We sell science kits to schools and toy shops, and want a small walking robot that a child builds and then starts by clapping.
It is a sound-started four-legged walking robot kit for ages 8 and up.

1. Volume is 30,000 a year. It is a cheap product, so cost decides wherever function allows.
2. A child, with some adult help, builds it using a cross-head driver, pliers, cutters and a small hammer. No glue or soldering. Toy-safety rules apply.
3. A clap 1 m away starts it. It walks forward for about 15 s, stops and listens again. Its own footsteps must not restart it. Steering and reverse aren't needed.
4. It covers at least 500 mm a run on tables and hard floors, and doesn't tip over on a surface tilted 5°.
5. It looks like a creature with bent legs and two feelers that glow while it walks. The works should be visible.
6. At any point of its stride it stays within 190 mm long, 140 mm wide and 210 mm high. Mass with cells is at most 260 g.
7. It runs at 3 V on common household cells, takes about 0.36 W walking, and walks for at least 10 hours on a set.
8. The cells are reached only with a tool, and the cover's fasteners stay with the cover. The off switch works with the cover closed.
9. A child may lean a hand on its back: 30 N downward, after which it still walks.
10. Children will hold its legs while it runs. Nothing may break or get hot during a full run.

## Design

**1. What the feet ask of the drive**

At the mass limit the robot weighs 0.26 × 9.81 = 2.55 N. I plan for two diagonal legs pushing together, so one foot carries about 1.28 N and, at a friction of 1, pushes with as much. The hand on the back is the strength case: 30 N on two diagonal feet is 15 N each.

**2. One motor and one crank shaft**

A motor for each leg would allow steering, which nobody asked for, and would add three motors of 17 g and their control. One motor turns one crosswise shaft with a crank at each end, 180° apart. The knees are rigid, so the hips make the whole step.

**3. Rear legs: crank and slot**

Each rear leg hangs on a crank pin of 5.8 mm throw, and a slot below its hub slides on a fixed guide 19.9 mm from the shaft. The leg rocks ±17° and its foot rises about 11 mm between the pin's lowest and highest points.
- The guide's distance from the pin runs from 14.1 to 25.7 mm. The slot, 3.3 by 16.3 mm, leaves 0.8 to 0.9 mm beyond the 3 mm sleeve at its ends.
- With the pin lowest, the foot moves 5.8 × 118/14 = 49 mm per radian of crank. Pushing with it takes 1.28 N × 49 mm = 63 mN m.

**4. Front legs: rocker and rod**

The same crank and slot in front would need a second shaft 66 mm ahead, and about four more wheels of 16 mm to reach it. Instead, an eccentric of 2.2 mm throw behind each crank disc works a 14 mm rocker through a 57.4 mm rod. The front leg swings 23°, about 50 mm at the foot. At the rear foot's peak, the front foot moves about 21 mm per radian and adds 1.28 × 21 = 27 mN m, so the crank may need up to 90 mN m.

The price is that the front feet don't lift. They rely on the body rocking over the standing diagonal to unload the returning foot, and on rubber shoes to pull with the other one.

**5. 160 : 1 without a worm**

The motor is a size 130 with a low-current winding: 0.27 mN m at 5,700 rpm, 1.13 mN m stalled. A worm at about 35% efficiency would give 1.13 × 160 × 0.35 = 63 mN m stalled, short of the peak. Four spur stages of 32 : 9 also give 160 : 1. At 66% they deliver 28 mN m at 36 rpm and about 118 mN m stalled, 1.3 times the peak. Worn cells use up that margin at 3 × 90/118 = 2.3 V, so the walk must be tested to the end of a set.

All stages share module 0.5 and 10.25 mm centres, so one compound gear serves three times. These gears run on 2 mm steel pins. For strength I use 130 mN m, a stall on fresh cells.

**6. Where the leg forces go**

- Crank pin: 130/5.8 = 22 N. It overhangs the case, so the nearer shaft bearing carries about 35 N. Over 3 by 4.5 mm that is 2.6 MPa. ABS is no bearing grade, so its wear at 36 rpm and its resistance to the grease aren't shown yet; if it wears, the case needs bushes, and if the grease attacks it, another grease.
- Guide: with the pin lowest, a stalled foot pushes 130/49 = 2.7 N, which the leg's lever turns into 2.7 × 132/14 = 25 N. With the pin highest and the foot held it is 22.4 × 132/106 = 28 N. A screw in one thin wall would work loose, so one brass standoff runs through both walls of the gear case and carries both guides.
- Slot rails: those 28 N act near the slot's far end and bend each rail with 14 N × 6.5 mm = 91 N mm. In a link 8 mm wide, like the front leg's lever, the rails would reach about 41 MPa, near the yield of ABS. A lean with the rear foot 48 mm behind its crank pin loads them more: it brings 15 × 48 = 720 mN m with the guide about 20 mm from the pin, so 36 N press partway along one rail and bend it with about 120 N mm, or 54 MPa. So the link widens to 11 mm round the slot, which leaves about 20 MPa in the rails and 23 MPa in the 8 mm neck above them under these loads. A leg held near the end of its swing brings more, and needs the overload joint described under point 10 below.
- Front hip: the rocker's 7.6 mm axle runs in two lands of the tub, 11.7 mm over both. A square on it drives a fan plate, which holds the leg by a bolt 33 mm below the hip. The long arm keeps the bolt load to about 20 N when the leg is held in mid-swing.

**7. A body that opens for cells**

The tub carries the gear case and front hips. A deck closes it and holds the board, and a dome covers both. Two AA cells lie across the board. At about 1,700 mAh and 120 mA they last 14 hours; AAA cells, with less than half that charge, would miss ten.

The dome's two M2 screws have a 1.3 mm neck and pass through tapped holes, so they turn free but can't fall out. They go into metal inserts, because this joint is opened often.

**8. Hearing a clap, not a footstep**

The microphone sits under the dome, and two 12 by 5 mm ports in the deck's overhang let sound in. The timer runs 1.1 × 620 kΩ × 22 µF = 15 s and ignores the trigger while it runs; it is also held reset for a second after switching on. It switches the motor and two LEDs, each lighting an acrylic fibre as a feeler.

The slide switch reaches down through the deck. The motor's leads are pinched in a notch of the gear case and rise through a slot in deck and board, away from the rods. Motor and battery plugs have different pitches and can't be swapped. No wire crosses a moving joint.

**Making it at 30,000 a year**

- Tub, deck, dome, gear case, cranks, fan plates and legs: tinted see-through ABS, injection moulded. This shows the works and puts bosses, bearings and pilots into the mouldings. It asks for even walls and draft, mostly 0.6°.
- Gears and rockers: moulded acetal, for wear. Rods: moulded PA6.
- Crank shaft: headed 23MnB4 steel with milled flats and clip grooves, nickel plated; the grooves are turned. The flats differ between ends, so each crank fits only its own end, one way round.
- Guide sleeves and spacers: sawn from one 3 mm brass tube.
- Shoes: die-cut natural rubber. Antenna holders: moulded EPDM. Antennae: acrylic fibre, bent warm.
- Bought: motor with leads, gear pins, cell holder, standoff, switch, connectors and fasteners. The board comes soldered and the deck with its inserts fitted.

**Building and servicing it**

1. Press the pinion on the motor and the output gear on the shaft.
2. Press the pins into the left case half. Lay in spacers, shaft, gears and motor, grease them, close the case with three screws and push the standoff through.
3. Add rods, cranks and clips. Lower the case into the tub and fix it with two screws from below.
4. Push the rockers outward through their bosses and through the rods' eyes.
5. Fit the front legs with shoes and fan plates, then the rear legs with their guides.
6. Screw on the deck, whose fingers keep the rods on their pins, then the board and cell holder. Plug in, add cells, close the dome and push in the antennae.

The cells need only the feelers and dome off. The gears need the cell holder, board, deck, legs and rockers off too, then the case out of the tub and its right crank and standoff removed.

**Check against the brief**

1. Volume: met by the choice of processes. Cost: not costed; parts, moulds and packing have to be priced before release.
2. Tools, no glue or solder: met, as the child only screws, presses and clips. Toy safety: not met while the cranks and slots are open and can pinch with 28 N or more at a stall; the rest is to be tested. Before release, each side needs a see-through guard that keeps fingers out of crank and slot and leaves no gap beside the moving leg that closes on them. How it lets the leg's hub through, which circles with the crank pin and rocks, has still to be worked out.
3. Run time (15 s nominal), clap at 1 m and immunity to footsteps: to be tested.
4. Distance: to be tested. I expect 70 to 90 mm a turn, or 630 to 810 mm a run, and less on slippery floors. Tilt: to be tested; I estimate 9° in hand at the worst crank angle.
5. Look, glow and visible works: met by bent legs, two LED-lit feelers and see-through ABS.
6. Size: met, against 190 × 140 × 210 mm. It stands 157 × 124 × 189 mm, and the legs stretch it to about 167 mm long. Mass: to be weighed; I estimate 180 to 235 g, near the top with alkaline cells and a full board.
7. Supply: met, 3 V from two AA cells. Power (3 V × 0.12 A = 0.36 W estimated) and ten hours (14 estimated): to be tested.
8. Tool-closed cover, captive screws and outside switch: met.
9. 30 N on the back: to be tested. I expect the inner corner of the front knee to give first, at about 50 N for a moment but only 24 N left on for good. So I expect it to withstand a short lean, not storage under a load.
10. Heat: met. A stall puts 0.9 W × 15 s = 13.5 J into a 17 g motor, about 2 K. The fuse needn't trip; the timer ends the stall. Breakage: missed by my own figures, and this is the weakest point. A front foot held in mid-swing can see 130/2.2 × 11.2/126 = 5 N, about what leg and tub floor bear before they yield, and there is no slipping clutch. Near the ends of a swing the linkages multiply the force further, and only the legs' flex limits it. Before release, each leg needs an overload joint where it leaves its linkage, above any place a child holds, that gives before leg, slot or tub yields, springs back, and still carries the walking push and a lean; that is to be tested with each leg held at knee and foot through whole turns. Its form has still to be worked out, and so has the load at which it gives, which at the rear must lie above the lean's 720 mN m. The model has no side guards or overload joints yet. The case screws also sit 13.5 mm ahead of the sole's rear edge, so a held leg can tip the case slightly. That stays open: the case needs another screw or a catch near the sole's front edge, 30 mm from the rear one, which isn't in the model yet.

design.py (build123d, millimetres) builds the pieces and their assembly, and ends with product, the parts list, where each made piece names the folder of its shop programs. Its other words: bodies: what moves as one, the first standing still; joins: how the copies of a body hold; joints: a tree, each at 0 in the pose drawn; flexible: thin and springy; loops: pins that close a linkage; couples: gears, screws, belts and cables; cables: drawn only; order: each copy with the way it comes from, and how far; show: about six seconds of the product at work; along: threaded on before the wire is fixed; yearly: how many are made in a year; spec: the ratings, loads, sizes and flows of such a product; drives: what moves each axis; balances: it walks, flies, swims or balances. Part 1 of 2:

FILE: design.py
import math
from functools import cache

from build123d import *


# A sound-started walker. The antennae are at the front (-x), the left side is -y.
# Pieces that turn about a crosswise axis are drawn in side view, with z measured outward from the robot's centre plane.

DRAFT, LEAD_IN = 0.6, 0.3
PILOT_D = 1.7  # for tapping screws 2.2
HIP_PILOT_D = 1.8  # the hip screws go twice as deep, where the draft narrows the hole
CLEAR_D = 2.4  # for tapping screws 2.2 and M2
INSERT_D, INSERT_L = 3, 3  # heat-set inserts M2
M2_NUT_H, FOOT_WASHER_T, PIN_WASHER_T, GUIDE_WASHER_T = 1.6, 0.8, 0.5, 0.3
SUNK_HEAD_D = 4.4  # countersunk tapping screws 2.2
RUBBER_GRIP = 0.95  # a bore in rubber is smaller than what it holds

# Axes: x along the body, height above the belly
BELLY = 107
CRANK = (35, 28.5)
GUIDE = (36.5, 8.7)
HIP = (-31, 19)
THROW = 5.8
CRANK_POSE = -5  # of the left pin, from straight down
ECCENTRIC, ECCENTRIC_LEAD, ECCENTRIC_D = 2.2, 148, 10.4
ROCKER_ARM, ROCKER_MID = 14, 52
LEFT_FRONT_POSE = 0
DECK_HEIGHT, DECK_TILT = 39.4, 7.5

# Gear train, 160 : 1
MODULE, PINION_Z, WHEEL_Z, SHIFT = 0.5, 9, 32, 0.4
THINNING = {PINION_Z: 0.03, WHEEL_Z: 0.07}  # 0.1 of backlash in each mesh
STAGES, TRAIN_SLOPE = 4, 18
CENTRES = MODULE * (PINION_Z + WHEEL_Z) / 2
WHEEL_W, PINION_W, STAGE_STEP, END_PLAY, BEARING_Y = 2, 5.5, 3, 0.7, 15.5
FIRST_WHEEL_Y = BEARING_Y - END_PLAY / 2
PIN_D, PIN_L, PIN_PRESS, PIN_SEAT_Y, PIN_GRIP, GEAR_RUN = 2, 36, 0.02, 10.2, 4, 0.1  # the pins are pressed into the left half's bosses, which begin at PIN_SEAT_Y
LONG_SPACER_L = BEARING_Y + PIN_SEAT_Y - WHEEL_W - PINION_W - 2 * STAGE_STEP - END_PLAY
MOTOR_PINION_W, MOTOR_PINION_L, MOTOR_PINION_CAP, MOTOR_PINION_HUB_D, PINION_PRESS = 4.5, 7.5, 1, 5.9, 0.03
OUTPUT_W, OUTPUT_WEB, OUTPUT_RIM_D, OUTPUT_HUB_D, OUTPUT_HUB_L, OUTPUT_PRESS = 4, 2, 11.4, 6.6, 9, 0.04
OUTPUT_Y = FIRST_WHEEL_Y - (STAGES - 1) * STAGE_STEP

# Crank shaft
SHAFT_D, SHAFT_END, SHAFT_CHAMFER, SHAFT_PLAY = 3, 29, 0.3, 0.3
SHAFT_SEAT_D, SHAFT_BODY_D = 3.4, 4.5  # the output gear's seat, and the body that stops the gear and stands on the left bearing
SHAFT_BODY = (OUTPUT_HUB_L - OUTPUT_Y, BEARING_Y - SHAFT_PLAY)
SHAFT_FLAT, SHAFT_FLAT_FROM, CRANK_PRESS = 0.5, 22.8, 0.02
LEFT_FLATS, RIGHT_FLATS = (40, 140), (15, 165)  # the ways they face: each crank fits only its own end, and only one way round
CLIP_GROOVE_D, CLIP_GROOVE_W, CLIP_D, CLIP_T = 1.9, 0.55, 4.5, 0.5  # DIN 6799

# Tub
TUB_FRONT, TUB_REAR, TUB_W, TUB_WALL = -37, 26, 58, 1.7
TUB_BOW_R, TUB_BILGE_R, TUB_REAR_R = 21, 9, 2.5
SEAM, LEDGE, COAMING_END = 25.5, 0.4, 23.5
WELL, WELL_D, WELL_FOOT, WELL_ROOF = (10, 25.2), 8.8, 3, 23.5
FRONT_POST, REAR_POST, POST_D, POST_PILOT = (-29.5, 27.6), (10, 26.1), 5, 10
CHINE = [(-24, 14), (-19, 10.2), (-8, 11.5), (COAMING_END, 14.6)]  # lower edge of the raised side panel
PANEL_T, STRAP_T, STRAP_WIDTH = 0.3, 0.7, 8  # how far the panel, and the strap over the well, stand out
AXLE_D, AXLE_DRAFT, HIP_BORE, RUN = 7.6, 0.5, 7.75, 0.2  # the axle is given at its root, and its draft adds to the play
KEY_D, KEY_FLATS, KEY_PRESS, SPIGOT_D = 7.3, 5.8, 0.06, 5.6
HIP_BOSS_D, HIP_BOSS_IN, HIP_BOSS_OUT = 10.8, 25.5, 30.2
HIP_RIB_IN, HIP_RIB_T = 18.5, 2.2  # the hip's inner bearing

# Gear case
CASE_HALF, CASE_WALL, CASE_EDGE_R = 20, 1.4, 2.4
CASE_FRONT, CASE_REAR, CASE_FLOOR, CASE_NOSE, CASE_RIDGE = -15.5, 45.4, 2, 30.5, 20
CASE_SCREWS, CASE_WEBS = [(27.5, 6.6), (26.5, 38.2), (5, 32.2)], (-90, 97, 107)  # a web ties each boss to the wall
CASE_BOSS_D, CASE_WELL_D, CASE_SPIGOT, CASE_WELL_FLOOR, CASE_PILOT_END = 5, 7.2, 1.5, 3, 8
CASE_MOUNT, CASE_MOUNT_H, CASE_MOUNT_DEPTH, CASE_SOLE = (10, 16), 6.5, 5.8, (-6.5, COAMING_END)  # the screws stand amid the sole, beside the tub's wells
STANDOFF_AF, STANDOFF_L, STANDOFF_DEPTH, STANDOFF_BOSS_D = 4, 45, 6, 7.4  # runs through both walls and carries both guides
STANDOFF_SEAT = (17.5, STANDOFF_L / 2 - 0.1)  # ends short of the standoff, so each guide is clamped metal on metal
MOTOR_D, MOTOR_FLATS, MOTOR_L, MOTOR_CAP, MOTOR_BOSS_D, MOTOR_NOSE = 20.1, 15.1, 25, 5, 6.1, 1.6  # size 130
MOTOR_TAIL_D, MOTOR_TAIL = 10, 2  # the rear boss of a 130 motor with its tags on the end cap's side
MOTOR_SHAFT_L, MOTOR_SHAFT_FLAT, MOTOR_SHAFT_FLAT_L, MOTOR_TAG = 9, 0.3, 4, (9.3, 4.5, -23)
NOSE_TUBE_D, NOSE_SEAT_L, NOSE_PLAY, NOSE_WELL_D, NOSE_WINDOW_D = 10, 2, 0.05, 7.4, 17.6  # the seat of the motor's front boss
LEAD_D, LEAD_EXIT, LEAD_GRIP = 1, 16.6, 0.9  # the case halves pinch the motor's leads in a notch
CRADLE_RIB_T = 1.1
MOTOR_FACE_Y = MOTOR_L + CASE_WALL - CASE_HALF

# Cranks, rods and rockers: distances from the centre plane
CRANK_IN, DISC_IN, DISC_OUT, DISC_D = CASE_HALF + SHAFT_PLAY, 24.4, 27.6, 17.4
PIN_BOSS_D, PIN_ROOT = 6.8, 0.7
PIN_SHOULDER, CRANK_PIN_D, CRANK_PIN_END, CRANK_PILOT_END = 40.5, 4.6, 44, 30.5  # inside the rear leg's hub
ROD_IN, ROD_T, ROD_W, STRAP_W, EYE_D = 20.6, 2.4, 4.4, 1.8, 7.8
ROCKER_IN, ROCKER_T, ROCKER_PIN_D, ROCKER_PIN_END, WRIST_BOSS_D = 14.3, 4, 4, 24.6, 6.4
FAN_IN, FAN_T, FAN_BOSS_H, FAN_HUB_D, FAN_BOSS_D = 30.5, 1.6, 1.2, 11.4, 6.6
FAN_W = FAN_T + 2 * FAN_BOSS_H
AXLE_END, AXLE_PILOT_END, SOCKET_END, FRONT_FLOOR = 40.3, 28.5, 40.5, 42.5  # the axle ends short of its socket, so the hip screw clamps leg and plate
FAN_FRONT = [(-4.2, -33), (-4.8, -24), (-5.8, -15), (-8, -8), (-10.2, -1), (-8, 5.6)]
FAN_REAR = [(0, 8.5), (9, 5.5), (13.2, -3), (10.4, -13.5), (6, -22), (4.2, -33)]

# Legs: each station is (x, height, distance from the centre plane, width), from the hub; a crook is the corner inside the knee
HUB_D, HUB_BORE, LEG_T, KNUCKLE_T, RIB_T, RIB_DEPTH, LINK_T = 10, 7.2, 2.7, 4, 2, 8.2, 2.4
CROOK_R = 1.2  # rounded against cracks
FRONT_HUB, FRONT_KNEE, FRONT_CROOK = (0, 0, 52.6, 9), (-37.4, 14.6, None, 12), (-29.4, 8)
FRONT_BEND, FRONT_FOOT = (-7.2, -47.3, 48.8, 7.4), (-7, -119.2, 54.8, 9.8)
REAR_HUB, REAR_KNEE, REAR_CROOK = (0, 0, 51.2, 9), (39, 16.2, None, 12), (30, 8)
REAR_BEND, REAR_FOOT = (7.8, -47, 51.5, 7.2), (9.8, -127.2, 58, 10.4)
LEVER_IN, LEVER_L, LINK_W, BOLT_HOLE_D = FAN_IN + FAN_W, 33, 8, 2.7
LINK_IN, REAR_FLOOR, SLOT_FROM, SLOT_TO, SLOT_W = 35.1, CRANK_PIN_END - RUN, 13.3, 26.3, 3.3
RAILS_W = 11  # over both rails of the slot; the neck above keeps LINK_W, so the hub still leaves the mould
FOOT_PAD = 9  # the front leg ends in a flat, from this far above its bolt
SHOE_T, SHOE_HOLE_D = 3, 3  # the smallest hole that the die cuts
SHOE_OUTLINE = [(-6.2, 8, 1), (-6.8, -2.5, 5), (-3, -7.3, 1.5), (3.6, -5.6, 5), (6, -2, 5), (5, 8, 1)]  # x, height, radius
SLEEVE_D, SLEEVE_WALL, SLEEVE_L = 3, 0.4, 14

# Deck, dome and board: in the deck's own frame, from its underside
RIM = [(-43.5, 0), (-40, 19), (-29, 39), (-10, 49.6), (10, 46), (28, 32.5), (44, 16), (51, 0)]
DECK_T, LIP_H, LIP_INSET, LIP_T = 1.6, 2, 2.3, 1.2
DOME_APEX, DOME_H, DOME_FULLNESS, DOME_WALL = -1, 34.2, 1.8, 1.5
DOME_SCREW, SCALLOP_D, INSERT_SEAT = (0.5, 45), 7.4, -0.4
DOME_SCREW_D, DOME_SCREW_L, NECK_D, NECK_L = 2, 10, 1.3, 3.5  # captive: the screw is run through a tapped hole in the dome until its neck turns free
DECK_SEAT = 1.6  # the screws into the tub stand upright, on level seats
DECK_PEG = (-34.2, 0)  # locates the deck in the tub
FINGER, FINGER_SIZE = (-15, 25.35), (1.4, 3.6, 9)  # one each side locates the deck and keeps the rod on its pin
BOARD_UNDER, BOARD_T, BOARD_INSET = 4.4, 1.6, 4.6
BOARD_TOP = BOARD_UNDER + BOARD_T
BOARD_SCREW, BOSS_D = (-13, 33.5), 4.8
BOARD_RESTS = [(-35.5, 0), (36, 0)]
HOLDER_X, HOLDER_L, HOLDER_W, HOLDER_H, HOLDER_FLOOR, HOLDER_SCREW_Y = -3.7, 58, 31.5, 13, 1.3, 12
HOLDER_WALL, HOLDER_LIP, CONTACT_SIZE, CONTACT_T, CONTACT_PIP, EYELET_D = 1.5, 0.5, 8, 0.4, 0.8, 2
CELL_D, CELL_L, CELL_PITCH = 14.3, 50.3, 14.8  # AA
CELL_AXIS, CELL_TIP = HOLDER_FLOOR + CELL_D / 2, HOLDER_L / 2 - HOLDER_WALL - CONTACT_PIP
SPRING_FITTED = HOLDER_L / 2 - HOLDER_WALL + CELL_TIP - CELL_L
ANTENNA, ANTENNA_D, ANTENNA_RISE, ANTENNA_R, ANTENNA_BEND, ANTENNA_TIP = (-29.3, 14.4), 2.2, 6.5, 30, 89, 14
ANTENNA_SWIVEL = (37, -63)  # left, right: each is turned by hand in its holder
LED_D, LED_FLANGE, LED_H = 3, 1, 5.2
FERRULE_D, FERRULE_H = 5.2, 9.5
MIC, MIC_D, MIC_H, MIC_FACE_D = (-25.6, 5.6), 11.5, 7.7, 8  # over its rubber holder
SWITCH, SWITCH_SIZE, SWITCH_PITCH, SWITCH_TRAVEL = (-1, 35), (8.5, 3.7, 3.5), 2.5, 2
MOTOR_SOCKET, BATTERY_SOCKET = (32, -7), (31, 7)
PH, XH = (2, 4.5, 5.9, 6), (2.5, 5.8, 7.4, 7)  # pitch, depth, width, height of the motor's and the battery's socket: neither takes the other's plug
LEAD_SLOT, LEAD_SLOT_SIZE = (16.8, 0), (6, 7.5)  # passes the motor's plug through deck and board
SOUND_PORT, SOUND_PORT_SIZE, SOUND_PORT_TURN = (-21.5, 35.6), (12, 5), 35  # lets a clap in under the dome

BODY = Pos(0, 0, BELLY)
DECK_ON_BODY = Pos(0, 0, DECK_HEIGHT) * Rot(0, -DECK_TILT, 0)
DECK = BODY * DECK_ON_BODY
UP = (Align.CENTER, Align.CENTER, Align.MIN)
DOWN = (Align.CENTER, Align.CENTER, Align.MAX)


def polar(origin, length, angle):
    return (origin[0] + length * math.cos(math.radians(angle)), origin[1] + length * math.sin(math.radians(angle)))


def heading(a, b):
    return math.degrees(math.atan2(b[1] - a[1], b[0] - a[0]))


def both(point):
    return [(point[0], -point[1]), (point[0], point[1])]


def deck_over(x):
    return DECK_HEIGHT + x * math.tan(math.radians(DECK_TILT))


MOTOR, *GEARS = [polar(CRANK, -CENTRES * k, TRAIN_SLOPE) for k in range(STAGES, 0, -1)]
ROD_L = round(math.dist(CRANK, polar(HIP, ROCKER_ARM, ROCKER_MID)), 1)


def linkage(crank_angle):
    """One side's crank pin, eccentric and rocker pin, with the crank so far from straight down."""
    eccentric = polar(CRANK, ECCENTRIC, crank_angle - 90 + ECCENTRIC_LEAD)
    span = math.dist(HIP, eccentric)
    opening = math.degrees(math.acos((ROCKER_ARM**2 + span**2 - ROD_L**2) / (2 * ROCKER_ARM * span)))
    return polar(CRANK, THROW, crank_angle - 90), eccentric, polar(HIP, ROCKER_ARM, heading(HIP, eccentric) + opening)


LEFT_PIN, LEFT_ECCENTRIC, LEFT_WRIST = linkage(CRANK_POSE)
RIGHT_PIN, RIGHT_ECCENTRIC, RIGHT_WRIST = linkage(CRANK_POSE + 180)
KEY_ANGLE = round(heading(HIP, LEFT_WRIST) - LEFT_FRONT_POSE)  # of the rocker's square in the fan plate


def post(d, start, end, at=(0, 0), draft=DRAFT):
    """A round boss or core pin, d across at its root (start), narrowing toward its end."""
    tip = d / 2 - abs(end - start) * math.tan(math.radians(draft))
    with BuildPart() as cone:
        with Locations((*at, min(start, end))):
            if draft:
                Cone(*((d / 2, tip) if end > start else (tip, d / 2)), abs(end - start), align=UP)
            else:
                Cylinder(d / 2, abs(end - start), align=UP)
    return cone.part


def pin(d, start, end, at=(0, 0)):
    return post(d, start, end, at, draft=0)


def spigot(d, start, end, at=(0, 0), draft=0):
    """A pin with a lead-in at its end."""
    with BuildPart() as stub:
        add(post(d, start, end, at, draft))
        chamfer(stub.edges().group_by(Axis.Z)[-1 if end > start else 0], LEAD_IN)
    return stub.part


def bore(d, mouth, floor, at=(0, 0), draft=0):
    """A cored hole with a lead-in at its mouth."""
    with BuildPart() as hole:
        add(post(d, mouth, floor, at, draft))
        add(post(d + 2 * LEAD_IN, mouth, mouth + math.copysign(2 * LEAD_IN, floor - mouth), at, draft=45))
    return hole.part


def pilot(mouth, floor, at, d=PILOT_D):
    """Cored hole for a tapping screw."""
    return bore(d + 0.06, mouth, floor, at, DRAFT)


def mirrored(part):
    with BuildPart() as other:
        add(mirror(part, Plane.XY, mode=Mode.PRIVATE))
    return other.part


# ---------------------------------------------------------------- body


@cache
def tub_hull(inset, top):
    """The tub's form, so far inside its outer face, with draft from the belly up."""
    lean = (top - SEAM) * math.tan(math.radians(DRAFT)) - inset
    with BuildPart() as hull:
        with BuildSketch(Plane.XY.offset(top)):
            with Locations(((TUB_FRONT + TUB_REAR) / 2, 0)):
                Rectangle(TUB_REAR - TUB_FRONT + 2 * lean, TUB_W + 2 * lean)
        extrude(amount=inset - top, taper=DRAFT)
        fillet(hull.edges().group_by(Axis.Z)[0].sort_by(Axis.X)[0], TUB_BOW_R - inset)
        sides = hull.faces().sort_by(Axis.Y)
        fillet([e for f in (sides[0], sides[-1]) for e in f.edges() if e.center().Z < top - 0.1 and e.center().X < TUB_REAR - 3], TUB_BILGE_R - inset)
        fillet([e for e in hull.faces().sort_by(Axis.X)[-1].edges() if e.center().Z < top - 0.1], TUB_REAR_R - inset)
    return hull.part


def hip_axis(side):
    return Location((HIP[0], 0, HIP[1]), (-90 * side, 0, 0))


def tub_window():
    """The rear wall opens round the gear case and the rods."""
    gate, way = CASE_HALF + 0.3, ROD_IN + ROD_T + 0.7
    half = [(gate, TUB_WALL), (gate + 0.3, WELL_ROOF), (way, WELL_ROOF), (way + 0.1, SEAM + 1)]
    with BuildPart() as window:
        with BuildSketch(Plane.YZ.offset(COAMING_END - 1)):
            Polygon(*half, *[(-y, z) for y, z in half[::-1]], align=None)
        extrude(amount=7)
    return window.part


def side_plane(side, distance, height):
    """An upright face of the tub with its draft, so far from the centre plane at that height; its y is the height above the belly."""
    up = Vector(0, side * math.sin(math.radians(DRAFT)), math.cos(math.radians(DRAFT)))
    return Plane(Vector(0, side * distance, height) - up * height, (1, 0, 0), Vector(1, 0, 0).cross(up))


def hip_pedestal(side, inner, thickness):
    """Carries one land of the hip bearing up from the tub's floor, tied to the bow."""
    with BuildPart() as pedestal:
        with BuildSketch(Plane.XZ):
            with Locations(HIP):
                Circle(HIP_BOSS_D / 2)
                Rectangle(HIP_BOSS_D, HIP_BOSS_D, align=(Align.MAX, Align.CENTER))
                Trapezoid(HIP_BOSS_D + 0.6, HIP[1], 90 - math.degrees(math.atan(0.3 / HIP[1])), align=(Align.CENTER, Align.MAX))
        extrude(amount=TUB_W, both=True)
        with BuildSketch():
            with Locations((HIP[0], side * (inner + thickness / 2))):
                Rectangle(3 * HIP_BOSS_D, thickness + 2 * HIP[1] * math.tan(math.radians(DRAFT)))
        extrude(amount=SEAM, taper=DRAFT, mode=Mode.INTERSECT)
    return pedestal.part


def side_panel(side):
    """The raised panel between the chine and the seam, and the strap that runs down over the well."""
    with BuildPart() as panel:
        with BuildSketch(side_plane(side, TUB_W / 2 + PANEL_T, SEAM)) as outline:
            Polygon(*CHINE, (COAMING_END + 0.1, SEAM + 1), (CHINE[0][0] - 0.1, SEAM + 1), align=None)
            fillet([outline.vertices().sort_by_distance((*at, 0))[0] for at in CHINE[:-1]], 4)
        extrude(amount=side * TUB_WALL)
        with BuildSketch(side_plane(side, TUB_W / 2 + STRAP_T, SEAM)):
            with Locations((WELL[0], TUB_BILGE_R)):
                Rectangle(STRAP_WIDTH, SEAM, align=(Align.CENTER, Align.MIN))
        extrude(amount=side * TUB_WALL)
        split(bisect_by=Plane.XY.offset(SEAM), keep=Keep.BOTTOM)
    return panel.part


def make_tub():
    top = deck_over(TUB_REAR) + 2
    with BuildPart() as room:
        add(tub_hull(TUB_WALL, top + 1))
        for side in (-1, 1):
            add(post(WELL_D, 0, WELL_ROOF, (WELL[0], side * WELL[1])), mode=Mode.SUBTRACT)
            add(post(POST_D + 0.3, WELL_ROOF, top + 1, (REAR_POST[0], side * REAR_POST[1])), mode=Mode.SUBTRACT)
            add(hip_pedestal(side, HIP_RIB_IN, HIP_RIB_T), mode=Mode.SUBTRACT)
            add(hip_pedestal(side, HIP_BOSS_IN, HIP_BOSS_OUT - HIP_BOSS_IN), mode=Mode.SUBTRACT)
    with BuildPart() as tub:
        add(tub_hull(0, SEAM))
        with BuildSketch(Plane.XY.offset(SEAM)):  # the coaming stands back from the seam and carries the deck
            with Locations((TUB_FRONT + LEDGE, 0)):
                plan = Rectangle(COAMING_END - TUB_FRONT - LEDGE, TUB_W - 2 * LEDGE, align=(Align.MIN, Align.CENTER))
            fillet(plan.vertices().group_by(Axis.X)[0], TUB_BILGE_R - LEDGE)
        extrude(amount=top - SEAM, taper=DRAFT)
        for side in (-1, 1):
            add(side_panel(side))
            add(post(WELL_D, SEAM, WELL_FOOT, (WELL[0], side * WELL[1])))
            with Locations(hip_axis(side) * Pos(0, 0, HIP_RIB_IN + HIP_RIB_T)):
                Cone(HIP_BOSS_D / 2 + 0.25, HIP_BOSS_D / 2 + 0.1, HIP_BOSS_OUT - HIP_RIB_IN - HIP_RIB_T, align=UP)
        add(room.part, mode=Mode.SUBTRACT)
        for at in both(FRONT_POST):
            add(post(POST_D, HIP[1], top, at))
            add(pilot(deck_over(at[0]) + 0.5, SEAM, at), mode=Mode.SUBTRACT)
        for well, at in zip(both(WELL), both(REAR_POST)):  # the rear posts are cored from below
            add(post(WELL_D - 3.2, -1, WELL_ROOF - 1.6, well), mode=Mode.SUBTRACT)
            add(post(2.5, WELL_ROOF - 2, deck_over(at[0]) - POST_PILOT, at), mode=Mode.SUBTRACT)
            add(pilot(deck_over(at[0]) + 0.5, deck_over(at[0]) - POST_PILOT, at), mode=Mode.SUBTRACT)
        with Locations(hip_axis(1)):
            Cylinder(HIP_BORE / 2, 2 * HIP_BOSS_OUT + 2, mode=Mode.SUBTRACT)
        add(tub_window(), mode=Mode.SUBTRACT)
        for at in both(CASE_MOUNT):
            add(pin(CLEAR_D, -1, TUB_WALL + 1, at), mode=Mode.SUBTRACT)
            add(post(SUNK_HEAD_D, 0, (SUNK_HEAD_D - 2) / 2, at, draft=45), mode=Mode.SUBTRACT)
        split(bisect_by=Plane(DECK_ON_BODY), keep=Keep.BOTTOM)
    return tub.part


def case_outline(inset):
    """The gear case from the side: its ridge bears against the deck."""
    with BuildSketch() as outline:
        corners = [((CASE_FRONT, CASE_FLOOR), 9), ((CASE_REAR, CASE_FLOOR), 12), ((CASE_REAR, deck_over(CASE_REAR)), 3), ((CASE_RIDGE, deck_over(CASE_RIDGE)), 10), ((CASE_FRONT, CASE_NOSE), 9)]
        Polygon(*[at for at, _ in corners], align=None)
        for at, radius in corners:
            fillet(outline.vertices().sort_by_distance((*at, 0))[0], radius)
        if inset:
            offset(amount=-inset)
    return outline.sketch


@cache
def case_form(inset):
    with BuildPart() as form:
        extrude(case_outline(inset), CASE_HALF - inset, taper=DRAFT)
        fillet(form.faces().sort_by(Axis.Z)[-1].edges(), CASE_EDGE_R - inset)
    return form.part


def cradle_ribs(reach):
    """Ribs that guide the motor in and keep it from turning."""
    with BuildSketch() as ribs:
        with Locations(Pos(*MOTOR) * Rot(0, 0, TRAIN_SLOPE)):
            for angle in (-72, 72):
                with Locations(Rot(0, 0, angle) * Pos(MOTOR_D / 2 + reach, 0)):
                    Rectangle(14, CRADLE_RIB_T, align=(Align.MIN, Align.CENTER))
            with Locations(*[(-MOTOR_FLATS / 2 - reach, y) for y in (-4, 4)]):
                Rectangle(12, CRADLE_RIB_T, align=(Align.MAX, Align.CENTER))
    return ribs.sketch


def case_mount_hole():
    return Location((CASE_MOUNT[0], TUB_WALL, CASE_MOUNT[1]), (-90, 0, 0)) * pin(PILOT_D, 0, CASE_MOUNT_DEPTH)


def nose_tube():
    """Stands in from the right wall, round the pinion, and is open toward the first wheel."""
    wall = CASE_HALF - CASE_WALL
    with BuildPart() as tube:
        add(post(NOSE_TUBE_D, wall, MOTOR_FACE_Y, MOTOR))
        add(post(NOSE_WINDOW_D + 0.3, MOTOR_FACE_Y, wall, GEARS[0]), mode=Mode.SUBTRACT)
    return tube.part


def nose_well():
    """Room for the pinion, cored from outside down to the seat."""
    return post(NOSE_WELL_D, CASE_HALF, MOTOR_FACE_Y + NOSE_SEAT_L, MOTOR, draft=2)


def case_half(left):
    """A half of the gear case, open at z = 0. The left one holds the gear pins and seats the motor's rear boss, the right one its front boss."""
    wall = CASE_HALF - CASE_WALL
    with BuildPart() as room:
        add(case_form(CASE_WALL))
        extrude(cradle_ribs(0.2), wall, taper=-DRAFT, mode=Mode.SUBTRACT)
        if not left:
            add(nose_tube(), mode=Mode.SUBTRACT)
        for at in GEARS:
            add(post(5, wall, PIN_SEAT_Y if left else BEARING_Y, at), mode=Mode.SUBTRACT)
        add(post(6.4, wall, BEARING_Y, CRANK), mode=Mode.SUBTRACT)
        add(post(STANDOFF_BOSS_D, wall, STANDOFF_SEAT[0], GUIDE), mode=Mode.SUBTRACT)
        boss = CASE_BOSS_D if left else CASE_WELL_D
        for at, way in zip(CASE_SCREWS, CASE_WEBS):
            add(post(boss + 0.4, wall, -1, at), mode=Mode.SUBTRACT)
            with BuildSketch():
                with Locations(Pos(*at) * Rot(0, 0, way)):
                    Rectangle(6, boss - 1.2, align=(Align.MIN, Align.CENTER))
            extrude(amount=wall, taper=-DRAFT, mode=Mode.SUBTRACT)
        with BuildSketch(Plane.XZ.offset(-CASE_FLOOR)):  # boss for the screw from the tub
            with Locations(CASE_MOUNT):
                Circle(BOSS_D / 2)
        extrude(amount=-CASE_MOUNT_H, mode=Mode.SUBTRACT)
        with BuildSketch(Plane.XY.offset(CASE_MOUNT[1])):  # its web to the wall, with draft
            with Locations((CASE_MOUNT[0], CASE_FLOOR)):
                Rectangle(BOSS_D, CASE_MOUNT_H, align=(Align.CENTER, Align.MIN))
        extrude(amount=4, taper=-DRAFT, mode=Mode.SUBTRACT)
    with BuildPart() as half:
        add(case_form(0))
        with Locations((CASE_SOLE[0], TUB_WALL, 0)):  # flat sole
            Box(CASE_SOLE[1] - CASE_SOLE[0], 1, wall, align=Align.MIN)
        add(room.part, mode=Mode.SUBTRACT)
        for at in GEARS:
            if left:  # a drafted lead sets the pin upright, and the straight end grips it
                add([bore(PIN_D + 0.06, PIN_SEAT_Y, PIN_L / 2 - PIN_GRIP, at, DRAFT), pin(PIN_D - PIN_PRESS, PIN_SEAT_Y, PIN_L / 2, at)], mode=Mode.SUBTRACT)
            else:
                add(bore(PIN_D + 0.05, BEARING_Y, PIN_L / 2 + 0.4, at), mode=Mode.SUBTRACT)
        add(bore(SHAFT_D + RUN + 0.05, BEARING_Y, CASE_HALF, CRANK, DRAFT), mode=Mode.SUBTRACT)
        add(post(STANDOFF_BOSS_D, wall, STANDOFF_SEAT[1], GUIDE))
        with BuildSketch(Plane.XY.offset(STANDOFF_SEAT[1])):  # closest at the outer end, where the guide's load comes in
            with Locations(GUIDE):
                RegularPolygon((STANDOFF_AF + 0.02) / 2, 6, major_radius=False)
        extrude(amount=STANDOFF_SEAT[0] - STANDOFF_SEAT[1], taper=-DRAFT, mode=Mode.SUBTRACT)
        add(post(STANDOFF_AF + 1.2, STANDOFF_SEAT[0], STANDOFF_SEAT[0] + 1, GUIDE, draft=45), mode=Mode.SUBTRACT)
        for at in CASE_SCREWS:
            if left:  # the bosses stand proud and locate the other half
                add(spigot(CASE_BOSS_D - 0.4, 0, -CASE_SPIGOT, at))
                add(pilot(-CASE_SPIGOT, CASE_PILOT_END + 1, at), mode=Mode.SUBTRACT)
                add(post(2.8, CASE_HALF, CASE_PILOT_END, at), mode=Mode.SUBTRACT)
            else:
                add(pin(CASE_BOSS_D - 0.25, 0, CASE_SPIGOT, at), mode=Mode.SUBTRACT)
                add(pin(CLEAR_D, 0, CASE_HALF, at), mode=Mode.SUBTRACT)
                add(post(5, CASE_HALF, CASE_WELL_FLOOR, at), mode=Mode.SUBTRACT)
        add(case_mount_hole(), mode=Mode.SUBTRACT)
        if left:
            add(bore(MOTOR_TAIL_D + 2 * NOSE_PLAY, wall, CASE_HALF, MOTOR, DRAFT), mode=Mode.SUBTRACT)
            with Locations((LEAD_EXIT, deck_over(LEAD_EXIT), 0)):  # notch for the leads
                Box(2 * LEAD_D + 0.2, 8, LEAD_GRIP, align=UP, mode=Mode.SUBTRACT)
        else:
            add(bore(MOTOR_BOSS_D + NOSE_PLAY, MOTOR_FACE_Y, MOTOR_FACE_Y + NOSE_SEAT_L, MOTOR), mode=Mode.SUBTRACT)
            add(nose_well(), mode=Mode.SUBTRACT)
    return half.part


def make_left_gear_case():
    return case_half(True)


def make_right_gear_case():
    return mirrored(case_half(False))


@cache
def rim(inset=0.0):
    """The egg outline of deck and dome, so far inside their edge."""
    edge = Edge.make_spline([Vector(p) for p in RIM + [(x, -y) for x, y in RIM[-2:0:-1]]], periodic=True)
    points = [edge @ (k / 28) + (edge % (k / 28)).cross(Vector(0, 0, 1)) * inset for k in range(28)]
    return Face(Wire([Edge.make_spline(points, periodic=True, parameters=list(range(29)))]))


@cache
def dome_form(inset):
    """The dome as a solid, so far inside its outer face, standing on z = 0."""
    height, sections = DOME_H - inset, []
    for angle in (0, 9, 20, 32, 44, 56, 67, 77, 85):
        size, rise = (f(math.radians(angle)) ** (2 / DOME_FULLNESS) for f in (math.cos, math.sin))
        sections.append(Pos(0, 0, height * rise) * scale(rim(inset).outer_wire(), size, about=(DOME_APEX, 0, 0), mode=Mode.PRIVATE))
    return Solid.make_loft([Wire(s.edges()) for s in sections] + [Vertex(DOME_APEX, 0, height)])


def scallop(side, grow, floor):
    """The recess round a dome screw, open to the side."""
    with BuildPart() as recess:
        with BuildSketch(Plane.XY.offset(floor)):
            with Locations((DOME_SCREW[0], side * (DOME_SCREW[1] + 6))):
                SlotCenterToCenter(12, SCALLOP_D + 2 * grow, rotation=90)
        extrude(amount=24, taper=-1)
    return recess.part


def make_dome():
    with BuildPart() as room:
        add(dome_form(DOME_WALL))
        for side in (-1, 1):
            add(scallop(side, DOME_WALL - 0.2, -1), mode=Mode.SUBTRACT)
    with BuildPart() as dome:
        add(dome_form(0))
        add(room.part, mode=Mode.SUBTRACT)
        for side, at in zip((-1, 1), both(DOME_SCREW)):
            add(scallop(side, 0, DOME_WALL), mode=Mode.SUBTRACT)
            add(pin(DOME_SCREW_D, -1, 3, at), mode=Mode.SUBTRACT)
        for at in both(ANTENNA):
            add(pin(ANTENNA_D + 1, 0, DOME_H, at), mode=Mode.SUBTRACT)
    return dome.part


DECK_SCREWS = [DECK_ON_BODY.inverse() * Pos(x, y, deck_over(x) + DECK_SEAT) for at in (FRONT_POST, REAR_POST) for x, y in both(at)]
BOARD_SCREWS, HOLDER_SCREWS = both(BOARD_SCREW), both((HOLDER_X, HOLDER_SCREW_Y))
SOUND_PORTS = [Pos(*at) * Rot(0, 0, turn) for at, turn in zip(both(SOUND_PORT), (180 - SOUND_PORT_TURN, SOUND_PORT_TURN))]


def make_deck():
    with BuildPart() as deck:
        extrude(rim(), DECK_T, dir=(0, 0, 1))
        with BuildSketch(Plane.XY.offset(DECK_T)):  # lip that centres the dome
            add(rim(LIP_INSET))
            add(rim(LIP_INSET + LIP_T), mode=Mode.SUBTRACT)
            with Locations(*both(DOME_SCREW)):
                Rectangle(SCALLOP_D + 5, 12, mode=Mode.SUBTRACT)
        extrude(amount=LIP_H, dir=(0, 0, 1))
        for seat in DECK_SCREWS:
            at = seat.position
            with Locations(seat):
                Cone(2.9, 2.6, 1, align=DOWN)
                Cone(2.6, 2.9, 1, align=UP, mode=Mode.SUBTRACT)
            add(pin(CLEAR_D + 0.3, -1, 3, (at.X - 0.1, at.Y)), mode=Mode.SUBTRACT)
        for screws, foot in ((BOARD_SCREWS, -1), (HOLDER_SCREWS, -2.8)):  # long enough to hide the screws' points
            for at in screws:
                add(pin(BOSS_D, foot, BOARD_UNDER, at))
                add(pilot(BOARD_UNDER, foot, at), mode=Mode.SUBTRACT)
        for at in BOARD_RESTS:
            add(post(2.4, DECK_T, BOARD_UNDER, at))
        add(spigot(2.6, 0, -1.6, DECK_PEG))
        with BuildSketch():
            with Locations(*both(FINGER)):
                RectangleRounded(*FINGER_SIZE[:2], 0.5)
        extrude(amount=-FINGER_SIZE[2], taper=DRAFT)
        for at in both(DOME_SCREW):  # the inserts are melted in from below, so the screws draw them against a shoulder
            add(post(2 * INSERT_D, 0, INSERT_SEAT - INSERT_L, at))
            add(pin(INSERT_D, INSERT_SEAT - INSERT_L, INSERT_SEAT, at), mode=Mode.SUBTRACT)
            add(pin(CLEAR_D, -1, DECK_T, at), mode=Mode.SUBTRACT)
        with BuildSketch():  # window that backs the switch, lead slot, sound ports
            with Locations(SWITCH):
                Rectangle(SWITCH_SIZE[0] + 0.5, SWITCH_SIZE[1] + 0.5)
            with Locations(LEAD_SLOT):
                RectangleRounded(*LEAD_SLOT_SIZE, 1)
            with Locations(*SOUND_PORTS):
                SlotOverall(*SOUND_PORT_SIZE)
        extrude(amount=DECK_T, mode=Mode.SUBTRACT)
    return deck.part


# ---------------------------------------------------------------- drive


def gear_outline(teeth, shift, turn=0.0):
    """Involute teeth, 20 degrees, with a tooth on +x before the turn."""
    pressure, pitch_r = math.radians(20), MODULE * teeth / 2
    base_r, root_r, tip_r = pitch_r * math.cos(pressure), pitch_r - MODULE * (1.25 - shift), pitch_r + MODULE * (0.95 + shift)
    involute = lambda r: math.tan(math.acos(min(base_r / r, 1))) - math.acos(min(base_r / r, 1))
    at_pitch = (MODULE * (math.pi / 2 + 2 * shift * math.tan(pressure)) - THINNING[teeth]) / (2 * pitch_r)
    half = lambda r: math.degrees(at_pitch + involute(pitch_r) - involute(r))
    start = max(base_r, root_r)
    radii = [start, (start + tip_r) / 2, tip_r]
    with BuildSketch() as outline:
        with BuildLine():
            for k in range(teeth):
                mid, pitch = turn + 360 * k / teeth, 360 / teeth
                for hand in (-1, 1):
                    ThreePointArc(*[polar((0, 0), r, mid + hand * half(r)) for r in radii])
                    if start > root_r:
                        Line(*[polar((0, 0), r, mid + hand * half(start)) for r in (root_r, start)])
                Line(*[polar((0, 0), tip_r, mid + hand * half(tip_r)) for hand in (-1, 1)])
                Line(polar((0, 0), root_r, mid + half(start)), polar((0, 0), root_r, mid + pitch - half(start)))
        make_face()
    return outline.sketch


def make_motor_pinion():  # capped and gated in the middle, so it has no weld line; pressed home on the shaft's flat
    with BuildPart() as pinion:
        extrude(gear_outline(PINION_Z, SHIFT), MOTOR_PINION_W)
        add(pin(MOTOR_PINION_HUB_D, MOTOR_PINION_W, MOTOR_PINION_L))
        add(bore(PIN_D - PINION_PRESS, MOTOR_PINION_L, MOTOR_PINION_CAP), mode=Mode.SUBTRACT)
        with Locations((PIN_D / 2 - MOTOR_SHAFT_FLAT, 0, 0)):
            Box(2 * MOTOR_SHAFT_FLAT, PIN_D - 0.4, MOTOR_PINION_CAP + MOTOR_SHAFT_FLAT_L - 0.5, align=(Align.MIN, Align.CENTER, Align.MIN))
    return pinion.part


def make_compound_gear():  # runs greased on its pin
    with BuildPart() as gear:
        extrude(gear_outline(WHEEL_Z, -SHIFT, 180 / WHEEL_Z), WHEEL_W)
        extrude(gear_outline(PINION_Z, SHIFT), WHEEL_W + PINION_W)
        add(bore(PIN_D + GEAR_RUN, WHEEL_W + PINION_W, 0), mode=Mode.SUBTRACT)
    return gear.part


def make_output_gear():  # its bore clears the shaft's end; pressed over the knurl up to the shoulder
    with BuildPart() as gear:
        extrude(gear_outline(WHEEL_Z, -SHIFT, 180 / WHEEL_Z), OUTPUT_W)
        add(post(OUTPUT_RIM_D, OUTPUT_W, OUTPUT_WEB, draft=2), mode=Mode.SUBTRACT)
        add(post(OUTPUT_HUB_D, OUTPUT_WEB, OUTPUT_HUB_L))
        add(bore(SHAFT_SEAT_D - OUTPUT_PRESS, OUTPUT_HUB_L, 0), mode=Mode.SUBTRACT)
    return gear.part


def flats(ways, start, end):
    """What lies beyond the flats of a shaft's end."""
    with BuildPart() as beyond:
        with BuildSketch(Plane.XY.offset(start)):
            with Locations(*[Rot(0, 0, way) * Pos(SHAFT_D / 2 - SHAFT_FLAT, 0) for way in ways]):
                Rectangle(2 * SHAFT_FLAT, SHAFT_D - SHAFT_FLAT, align=(Align.MIN, Align.CENTER))
        extrude(amount=end - start)
    return beyond.part


def make_crank_shaft():  # only the output gear's seat is knurled, and is drawn plain
    with BuildPart() as shaft:
        add(pin(SHAFT_D, -SHAFT_END, SHAFT_END))
        chamfer(shaft.edges().filter_by(GeomType.CIRCLE), SHAFT_CHAMFER)
        add(pin(SHAFT_SEAT_D, -OUTPUT_Y, SHAFT_BODY[0]))
        add(pin(SHAFT_BODY_D, *SHAFT_BODY))
        for side, ways in ((1, LEFT_FLATS), (-1, RIGHT_FLATS)):
            with BuildSketch(Plane.XY.offset(side * DISC_OUT)):  # groove for the clip
                Circle(SHAFT_D)
                Circle(CLIP_GROOVE_D / 2, mode=Mode.SUBTRACT)
            extrude(amount=side * CLIP_GROOVE_W, mode=Mode.SUBTRACT)
            add(flats(ways, side * SHAFT_FLAT_FROM, side * SHAFT_END), mode=Mode.SUBTRACT)
    return shaft.part


def crank_pocket(grow=0.0):
    """Cores out the fat side of the eccentric."""
    with BuildPart() as pocket:
        with BuildSketch(Plane.XY.offset(CRANK_IN)):
            SlotArc(Edge.make_circle(4.5, start_angle=ECCENTRIC_LEAD - 90 - 32, end_angle=ECCENTRIC_LEAD - 90 + 32), 2 + 2 * grow)
        extrude(amount=DISC_OUT - 1.8 - CRANK_IN + grow, dir=(0, 0, 1), taper=1)
    return pocket.part


def crank(ways):
    """Disc and stepped pin for the rear leg; behind the disc, the eccentric for the front leg. Pushed on the shaft's flats up to their shoulder, and kept by a clip."""
    crank_pin, lobe = (0, -THROW), polar((0, 0), ECCENTRIC, ECCENTRIC_LEAD - 90)
    with BuildPart() as root:  # blends the pin into the disc, clear of the clip
        add(post(PIN_BOSS_D + 2 * PIN_ROOT, DISC_OUT, DISC_OUT + 2 * PIN_ROOT, crank_pin, draft=45))
        add(pin(DISC_D - 1, DISC_OUT, PIN_SHOULDER), mode=Mode.INTERSECT)
        add(pin(CLIP_D + 0.2, DISC_OUT, PIN_SHOULDER), mode=Mode.SUBTRACT)
    with BuildPart() as socket:
        add(bore(SHAFT_D - CRANK_PRESS, CRANK_IN, DISC_OUT))
        add(flats(ways, SHAFT_FLAT_FROM, DISC_OUT), mode=Mode.SUBTRACT)
    with BuildPart() as disc:
        add(post(DISC_D, DISC_IN, DISC_OUT, draft=1))
        add(spigot(ECCENTRIC_D + 0.04, DISC_IN, CRANK_IN, lobe, DRAFT))
        add([post(PIN_BOSS_D, DISC_IN, PIN_SHOULDER, crank_pin), root.part])
        add(spigot(CRANK_PIN_D, PIN_SHOULDER, CRANK_PIN_END, crank_pin))
        add(pilot(CRANK_PIN_END, CRANK_PILOT_END, crank_pin, HIP_PILOT_D), mode=Mode.SUBTRACT)
        add(post(2.4, DISC_IN, CRANK_PILOT_END, crank_pin), mode=Mode.SUBTRACT)
        add([crank_pocket(), socket.part], mode=Mode.SUBTRACT)
    return disc.part


def make_left_crank():
    return crank(LEFT_FLATS)


def make_right_crank():  # its pin lies opposite the left one
    return mirrored(crank([way + 180 for way in RIGHT_FLATS]))


def make_connecting_rod():  # runs greased at both ends
    with BuildPart() as rod:
        with BuildSketch():
            Circle(ECCENTRIC_D / 2 + STRAP_W)
            Rectangle(ROD_L, ROD_W, align=(Align.MIN, Align.CENTER))
            with Locations((ROD_L, 0)):
                Circle(EYE_D / 2)
                Circle((ROCKER_PIN_D + RUN) / 2, mode=Mode.SUBTRACT)
            Circle((ECCENTRIC_D + RUN) / 2, mode=Mode.SUBTRACT)
        extrude(amount=ROD_T)
        fillet([e for e in rod.edges().filter_by(Axis.Z) if abs(abs(e.center().Y) - ROD_W / 2) < 0.01], 3)
    return rod.part


def hip_key(start, end, press=0.0, turn=0, draft=0):
    """The square on the hip axle, or, smaller by the press, its hole"""
    with BuildPart() as key:
        with BuildSketch(Plane.XY.offset(start)):
            Circle((KEY_D - press) / 2)
            Rectangle(KEY_FLATS - press, KEY_FLATS - press, rotation=turn, mode=Mode.INTERSECT)
        extrude(amount=end - start, taper=draft)
    return key.part


def make_rocker():
    """Arm and hip axle of a front leg: a journal, a square that drives the fan plate, and a spigot for the leg"""
    face, wrist, key_end = ROCKER_IN + ROCKER_T, (ROCKER_ARM, 0), LEVER_IN - RUN
    with BuildPart() as rocker:
        add(hip_key(FAN_IN, key_end, draft=DRAFT))
        chamfer(rocker.faces().sort_by(Axis.Z)[-1].edges(), LEAD_IN)
        with BuildSketch(Plane.XY.offset(ROCKER_IN)):
            SlotCenterPoint((ROCKER_ARM / 2, 0), (0, 0), AXLE_D)
        extrude(amount=ROCKER_T)
        add(post(AXLE_D, face, FAN_IN, draft=AXLE_DRAFT))
        add(spigot(SPIGOT_D, key_end - LEAD_IN, AXLE_END, draft=DRAFT))
        add(post(WRIST_BOSS_D, face, ROD_IN - LEAD_IN, wrist))
        add(spigot(ROCKER_PIN_D, face, ROCKER_PIN_END, wrist))
        add(pilot(AXLE_END, AXLE_PILOT_END, (0, 0), HIP_PILOT_D), mode=Mode.SUBTRACT)
        add(post(3.4, ROCKER_IN, AXLE_PILOT_END), mode=Mode.SUBTRACT)
        add(post(2.4, ROCKER_IN, face, wrist), mode=Mode.SUBTRACT)
    return rocker.part


def make_fan_plate():
    """The arm that works the front leg: it sits on the axle's square and swings the leg's lever by the bolt at its tip."""
    with BuildPart() as plate:
        with BuildSketch(Plane.XY.offset(FAN_BOSS_H)):
            with BuildLine():
                Spline(*FAN_FRONT, *FAN_REAR, tangents=((0, 1), (0, -1)))
                ThreePointArc(FAN_REAR[-1], (0, -LEVER_L - FAN_REAR[-1][0]), FAN_FRONT[0])
            make_face()
        extrude(amount=FAN_T, dir=(0, 0, 1))
        add(pin(FAN_HUB_D, 0, FAN_W))
        add(pin(FAN_BOSS_D, 0, FAN_W, (0, -LEVER_L)))
        add(hip_key(0, FAN_W, KEY_PRESS, KEY_ANGLE), mode=Mode.SUBTRACT)
        add(pin(BOLT_HOLE_D, 0, FAN_W, (0, -LEVER_L)), mode=Mode.SUBTRACT)
    return plate.part


# ---------------------------------------------------------------- legs


def leg_stance(hub, bend, foot, pad):
    """The leg's middle surface from the front: (height, distance from the centre plane), folded at the bend."""
    lean = (hub[2] - bend[2]) / (hub[1] - bend[1])
    return [(50, hub[2] + 50 * lean), bend[1:3], (foot[1] + pad, foot[2]), (foot[1] - 30, foot[2])]


def leg_web(hub, knee, crook, bend, foot):
    """The three runs of a leg from the side, round over the knee and at the foot."""
    hand, radius = math.copysign(1, knee[0]), knee[3] / 2
    top, under = (polar(hub, hub[3] / 2 + way * 0.4, heading(hub, knee) + way * hand * 90) for way in (1, -1))
    bend_out, bend_in, foot_out, foot_in = ((at[0] + way * hand * at[3] / 2, at[1]) for at in (bend, foot) for way in (1, -1))
    over, outside = (polar(knee, radius, heading(knee, at) - way * hand * math.degrees(math.acos(radius / math.dist(knee[:2], at)))) for at, way in ((top, 1), (bend_out, -1)))
    with BuildSketch() as web:
        Polygon(*[top, over, knee[:2], outside, bend_out, foot_out, foot_in, bend_in, crook, under][:: -int(hand)], align=None)
        fillet(web.vertices().sort_by_distance((*crook, 0))[0], CROOK_R)
        for at in (knee, foot):
            with Locations(at[:2]):
                Circle(at[3] / 2)
    return web.sketch


def leg_rib(*stations):
    with BuildSketch() as rib:
        with BuildLine():
            Polyline(*[at[:2] for at in stations])
            offset(amount=RIB_T / 2)
        make_face()
    return rib.sketch


def leg_slab(stance, inner, outer, end=None):
    """All that lies between two distances from the leg's middle surface; end rounds it off at that height."""
    with BuildPart() as slab:
        with BuildSketch(Plane.YZ) as section:
            Polygon(*[(z, y + outer) for z, y in stance], *[(z, y + inner) for z, y in stance[::-1]], align=None)
            if end is not None:
                with Locations((end, 0)):
                    Rectangle(60, 200, align=(Align.MAX, Align.CENTER), mode=Mode.SUBTRACT)
                fillet(section.vertices().group_by(Axis.X)[0], (outer - inner - LEG_T) / 2)
        extrude(amount=70, both=True)
    return slab.part


def hub_side(knee):
    """The half of the hub that faces away from the hanging link: its draft runs the other way."""
    return Rot(0, 0, heading((0, 0), knee) + (-34 if knee[0] < 0 else 34))


def leg(hub, knee, crook, bend, foot, pad, rib_end, inner_end, floor):
    """A leg of cross section, with a round knuckle at the knee, on a tubular hub."""
    stance = leg_stance(hub, bend, foot, pad)
    outer_end = hub[2] + LEG_T / 2 + 0.4
    with BuildPart() as web:
        extrude(leg_web(hub, knee, crook, bend, foot), 70, dir=(0, 0, 1))
        add(leg_slab(stance, -LEG_T / 2, LEG_T / 2), mode=Mode.INTERSECT)
    with BuildPart() as knuckle:
        add(pin(knee[3], 0, 70, knee[:2]))
        add(leg_slab(stance, -KNUCKLE_T / 2, KNUCKLE_T / 2), mode=Mode.INTERSECT)
    with BuildPart() as rib:
        extrude(leg_rib(hub, knee, bend, (foot[0], foot[1] - foot[3] / 2)), 70, dir=(0, 0, 1))
        add(leg_slab(stance, -RIB_DEPTH / 2, RIB_DEPTH / 2, rib_end), mode=Mode.INTERSECT)
        with Locations((0, 0, outer_end - 0.5)):  # the outer rib runs out toward the hub
            Cone(HUB_D / 2, HUB_D / 2 + 10, 5, align=UP, mode=Mode.SUBTRACT)
    tubes = []
    for ends, align in (((outer_end, inner_end), Align.MIN), ((inner_end, outer_end), Align.MAX)):
        with BuildPart() as tube:
            add(post(HUB_D + 0.2, *ends))
            with Locations(hub_side(knee)):
                Box(20, 20, 200, align=(align, Align.CENTER, Align.CENTER), mode=Mode.INTERSECT)
        tubes.append(tube.part)
    with BuildPart() as whole:
        add([web.part, knuckle.part, rib.part, *tubes])
        add(post(HUB_BORE + 0.2, outer_end + 3, floor), mode=Mode.SUBTRACT)
    return whole.part


def make_left_front_leg():
    with BuildPart() as front:
        add(leg(FRONT_HUB, FRONT_KNEE, FRONT_CROOK, FRONT_BEND, FRONT_FOOT, FOOT_PAD, FRONT_FOOT[1] + FOOT_PAD, LEVER_IN, FRONT_FLOOR))
        with BuildSketch(Plane.XY.offset(LEVER_IN)):  # lever
            SlotCenterPoint((0, -LEVER_L / 2), (0, 0), LINK_W)
        extrude(amount=LINK_T)
        add(bore(SPIGOT_D + RUN, LEVER_IN, SOCKET_END, draft=DRAFT), mode=Mode.SUBTRACT)  # round: the lever's bolt brings the torque
        add(pin(CLEAR_D, SOCKET_END, FRONT_FLOOR), mode=Mode.SUBTRACT)
        for at in ((0, -LEVER_L), FRONT_FOOT[:2]):
            add(pin(BOLT_HOLE_D, 0, 70, at), mode=Mode.SUBTRACT)
    return front.part


def make_right_front_leg():
    return mirrored(make_left_front_leg())


def make_left_rear_leg():
    with BuildPart() as rear:
        add(leg(REAR_HUB, REAR_KNEE, REAR_CROOK, REAR_BEND, REAR_FOOT, 0, REAR_FOOT[1] - REAR_FOOT[3] / 2 + 0.2, LINK_IN, REAR_FLOOR))
        with BuildSketch(Plane.XY.offset(LINK_IN)):  # slotted link
            SlotCenterPoint((0, -SLOT_TO / 2), (0, 0), LINK_W)
            SlotCenterPoint((0, -(SLOT_FROM + SLOT_TO) / 2), (0, -SLOT_TO), RAILS_W)
            SlotCenterPoint((0, -(SLOT_FROM + SLOT_TO) / 2), (0, -SLOT_TO), SLOT_W, mode=Mode.SUBTRACT)
        extrude(amount=LINK_T)
        pin_d = PIN_BOSS_D - 2 * (LINK_IN - DISC_IN) * math.tan(math.radians(DRAFT))
        add(bore(pin_d + RUN, LINK_IN, PIN_SHOULDER + RUN, draft=DRAFT), mode=Mode.SUBTRACT)  # runs greased on both steps of the crank pin
        add(bore(CRANK_PIN_D + RUN, PIN_SHOULDER + RUN, REAR_FLOOR), mode=Mode.SUBTRACT)
    return rear.part


def make_right_rear_leg():
    return mirrored(make_left_rear_leg())

def make_shoe():
    with BuildPart() as shoe:
        with BuildSketch() as outline:
            Polygon(*[corner[:2] for corner in SHOE_OUTLINE], align=None)
            for x, z, radius in SHOE_OUTLINE:
                fillet(outline.vertices().sort_by_distance((x, z, 0))[0], radius)
            Circle(SHOE_HOLE_D / 2, mode=Mode.SUBTRACT)
        extrude(amount=SHOE_T)
    return shoe.part


def brass_tube(length):
    with BuildPart() as sleeve:
        with BuildSketch():
            Circle(SLEEVE_D / 2)
            Circle(SLEEVE_D / 2 - SLEEVE_WALL, mode=Mode.SUBTRACT)
        extrude(amount=length)
    return sleeve.part


def make_guide_sleeve():
    return brass_tube(SLEEVE_L)


def make_long_spacer():  # one on each gear pin
    return brass_tube(LONG_SPACER_L)


def make_short_spacer():  # two on each gear pin, before or behind the gear
    return brass_tube(STAGE_STEP)


# ---------------------------------------------------------------- electrics


def board_outline():
    with BuildSketch() as outline:
        add(rim(BOARD_INSET))
        for side in (-1, 1):
            with Locations((DOME_SCREW[0], side * (DOME_SCREW[1] + 3))):
                SlotCenterToCenter(6, SCALLOP_D + 4.4, rotation=90, mode=Mode.SUBTRACT)
        with Locations(LEAD_SLOT):
            RectangleRounded(*LEAD_SLOT_SIZE, 1, mode=Mode.SUBTRACT)
        with Locations(*[port * Pos(0, -SOUND_PORT_SIZE[1] / 2) for port in SOUND_PORTS]):
            RectangleRounded(SOUND_PORT_SIZE[0], 12, 2.4, align=(Align.CENTER, Align.MIN), mode=Mode.SUBTRACT)
    return outline.sketch


LEAD_HOLES = [
    *[(x + dx, y, 0.9) for x, y in both(ANTENNA) for dx in (-1.27, 1.27)],
    *[(MIC[0] + dx, MIC[1], 0.8) for dx in (-1.27, 1.27)],
    *[(SWITCH[0] + k * SWITCH_PITCH, SWITCH[1], 0.9) for k in (-1, 0, 1)],
    *[(x, y + dy * series[0], d) for (x, y), series, d in ((MOTOR_SOCKET, PH, 0.75), (BATTERY_SOCKET, XH, 1)) for dy in (-0.5, 0.5)],
]


def make_board():
    with BuildPart() as board:
        extrude(board_outline(), BOARD_T, dir=(0, 0, 1))
        for x, y, d in [(*at, CLEAR_D) for at in BOARD_SCREWS + HOLDER_SCREWS] + LEAD_HOLES:
            add(pin(d, 0, BOARD_T, (x, y)), mode=Mode.SUBTRACT)
    return board.part


def make_antenna():
    with BuildPart() as fibre:
        with BuildLine(Plane.XZ) as path:
            Line((0, 0), (0, ANTENNA_RISE))
            CenterArc((-ANTENNA_R, ANTENNA_RISE), ANTENNA_R, 0, ANTENNA_BEND)
            end = polar((-ANTENNA_R, ANTENNA_RISE), ANTENNA_R, ANTENNA_BEND)
            Line(end, polar(end, ANTENNA_TIP, ANTENNA_BEND + 90))
        with BuildSketch():
            Circle(ANTENNA_D / 2)
        sweep(path=path.line)
    return fibre.part


def make_antenna_holder():
    """Rubber ferrule that holds the fibre's end against its LED."""
    with BuildPart() as holder:
        add(post(FERRULE_D, 0, FERRULE_H, draft=1))
        add(bore(LED_D * RUBBER_GRIP, 0, LED_H - LED_FLANGE), mode=Mode.SUBTRACT)
        add(bore(ANTENNA_D * RUBBER_GRIP, FERRULE_H, 0), mode=Mode.SUBTRACT)
    return holder.part


# ---------------------------------------------------------------- bought parts


def make_motor():
    with BuildPart() as motor:
        for shrink, start, length in ((0, 0, MOTOR_L - MOTOR_CAP), (1, MOTOR_CAP - MOTOR_L, MOTOR_CAP)):  # can, end cap
            with BuildSketch(Plane.XY.offset(start)):
                Circle((MOTOR_D - shrink) / 2)
                Rectangle(MOTOR_FLATS - shrink, MOTOR_D, mode=Mode.INTERSECT)
            extrude(amount=-length)
        fillet(motor.faces().sort_by(Axis.Z)[-1].edges(), 0.9)
        add([pin(MOTOR_BOSS_D, 0, MOTOR_NOSE), pin(MOTOR_TAIL_D, -MOTOR_L - MOTOR_TAIL, -MOTOR_L)])
        add(pin(PIN_D + 0.04, -2.6, 2), mode=Mode.SUBTRACT)
        with Locations(*[(*at, MOTOR_TAG[2]) for at in both(MOTOR_TAG)]):  # tags on the end cap's side
            Box(3, 2, 0.4, align=(Align.MAX, Align.CENTER, Align.CENTER))
    return motor.part


def make_motor_shaft():
    with BuildPart() as shaft:
        add(pin(PIN_D, -2.5, MOTOR_SHAFT_L))
        chamfer(shaft.edges().group_by(Axis.Z)[-1], 0.2)
        with Locations((PIN_D / 2, 0, MOTOR_SHAFT_L)):
            Box(2 * MOTOR_SHAFT_FLAT, PIN_D, MOTOR_SHAFT_FLAT_L, align=DOWN, mode=Mode.SUBTRACT)
    return shaft.part


def make_gear_pin():
    with BuildPart() as dowel:
        add(pin(PIN_D, 0, PIN_L))
        chamfer(dowel.edges().filter_by(GeomType.CIRCLE), 0.2)
    return dowel.part


def make_battery_holder():
    with BuildPart() as tray:
        Box(HOLDER_W, HOLDER_L, HOLDER_H, align=UP)
        fillet(tray.edges().filter_by(Axis.Z), 1)
        with BuildSketch(Plane.XZ):  # the side walls lip over the cells
            with Locations((0, CELL_AXIS)):
                SlotCenterToCenter(CELL_PITCH, CELL_D)
                Rectangle(CELL_PITCH + CELL_D - 2 * HOLDER_LIP, HOLDER_H, align=(Align.CENTER, Align.MIN))
        extrude(amount=HOLDER_L / 2 - HOLDER_WALL, both=True, mode=Mode.SUBTRACT)
        with Locations(*[(0, y, HOLDER_FLOOR) for y in (-HOLDER_SCREW_Y - 8, 0, HOLDER_SCREW_Y + 8)]):  # ribs part the cells
            Box(1.2, 8, 4.2, align=UP)
        with Locations((0, 0, 6)):  # room for fingers
            Box(HOLDER_W + 1, HOLDER_L / 2, HOLDER_H, align=UP, mode=Mode.SUBTRACT)
        for at in both((0, HOLDER_SCREW_Y)):
            add(pin(CLEAR_D, 0, HOLDER_FLOOR, at), mode=Mode.SUBTRACT)
        with BuildSketch(Plane.XZ):
            with Locations(*[(x, CELL_AXIS) for x in (-CELL_PITCH / 2, CELL_PITCH / 2)]):
                Circle(EYELET_D / 2)
        extrude(amount=HOLDER_L / 2, both=True, mode=Mode.SUBTRACT)
    return tray.part


def contact_plate():
    """Riveted through the holder's end wall; the wire is soldered to the rivet's head."""
    with BuildPart() as plate:
        Box(CONTACT_SIZE, CONTACT_SIZE, CONTACT_T, align=UP)
        add(pin(EYELET_D, -HOLDER_WALL, 0))
        add(pin(2 * EYELET_D, -HOLDER_WALL - CONTACT_T, -HOLDER_WALL))
    return plate.part


def make_plus_contact():
    with BuildPart() as contact:
        add(contact_plate())
        add(pin(3.4, 0, CONTACT_PIP))
    return contact.part


def make_minus_spring():  # conical coil, 8 long when free, drawn as its envelope
    with BuildPart() as spring:
        add(contact_plate())
        with Locations((0, 0, CONTACT_T)):
            Cone(3.8, 2.5, SPRING_FITTED - CONTACT_T, align=UP)
            Cone(3.2, 1.9, SPRING_FITTED - CONTACT_T, align=UP, mode=Mode.SUBTRACT)
    return spring.part


def make_cell():
    with BuildPart() as cell:
        add(pin(CELL_D, 0, CELL_L - 1.2))
        chamfer(cell.edges().filter_by(GeomType.CIRCLE), 0.4)
        add(pin(5.1, 0, CELL_L))
    return cell.part
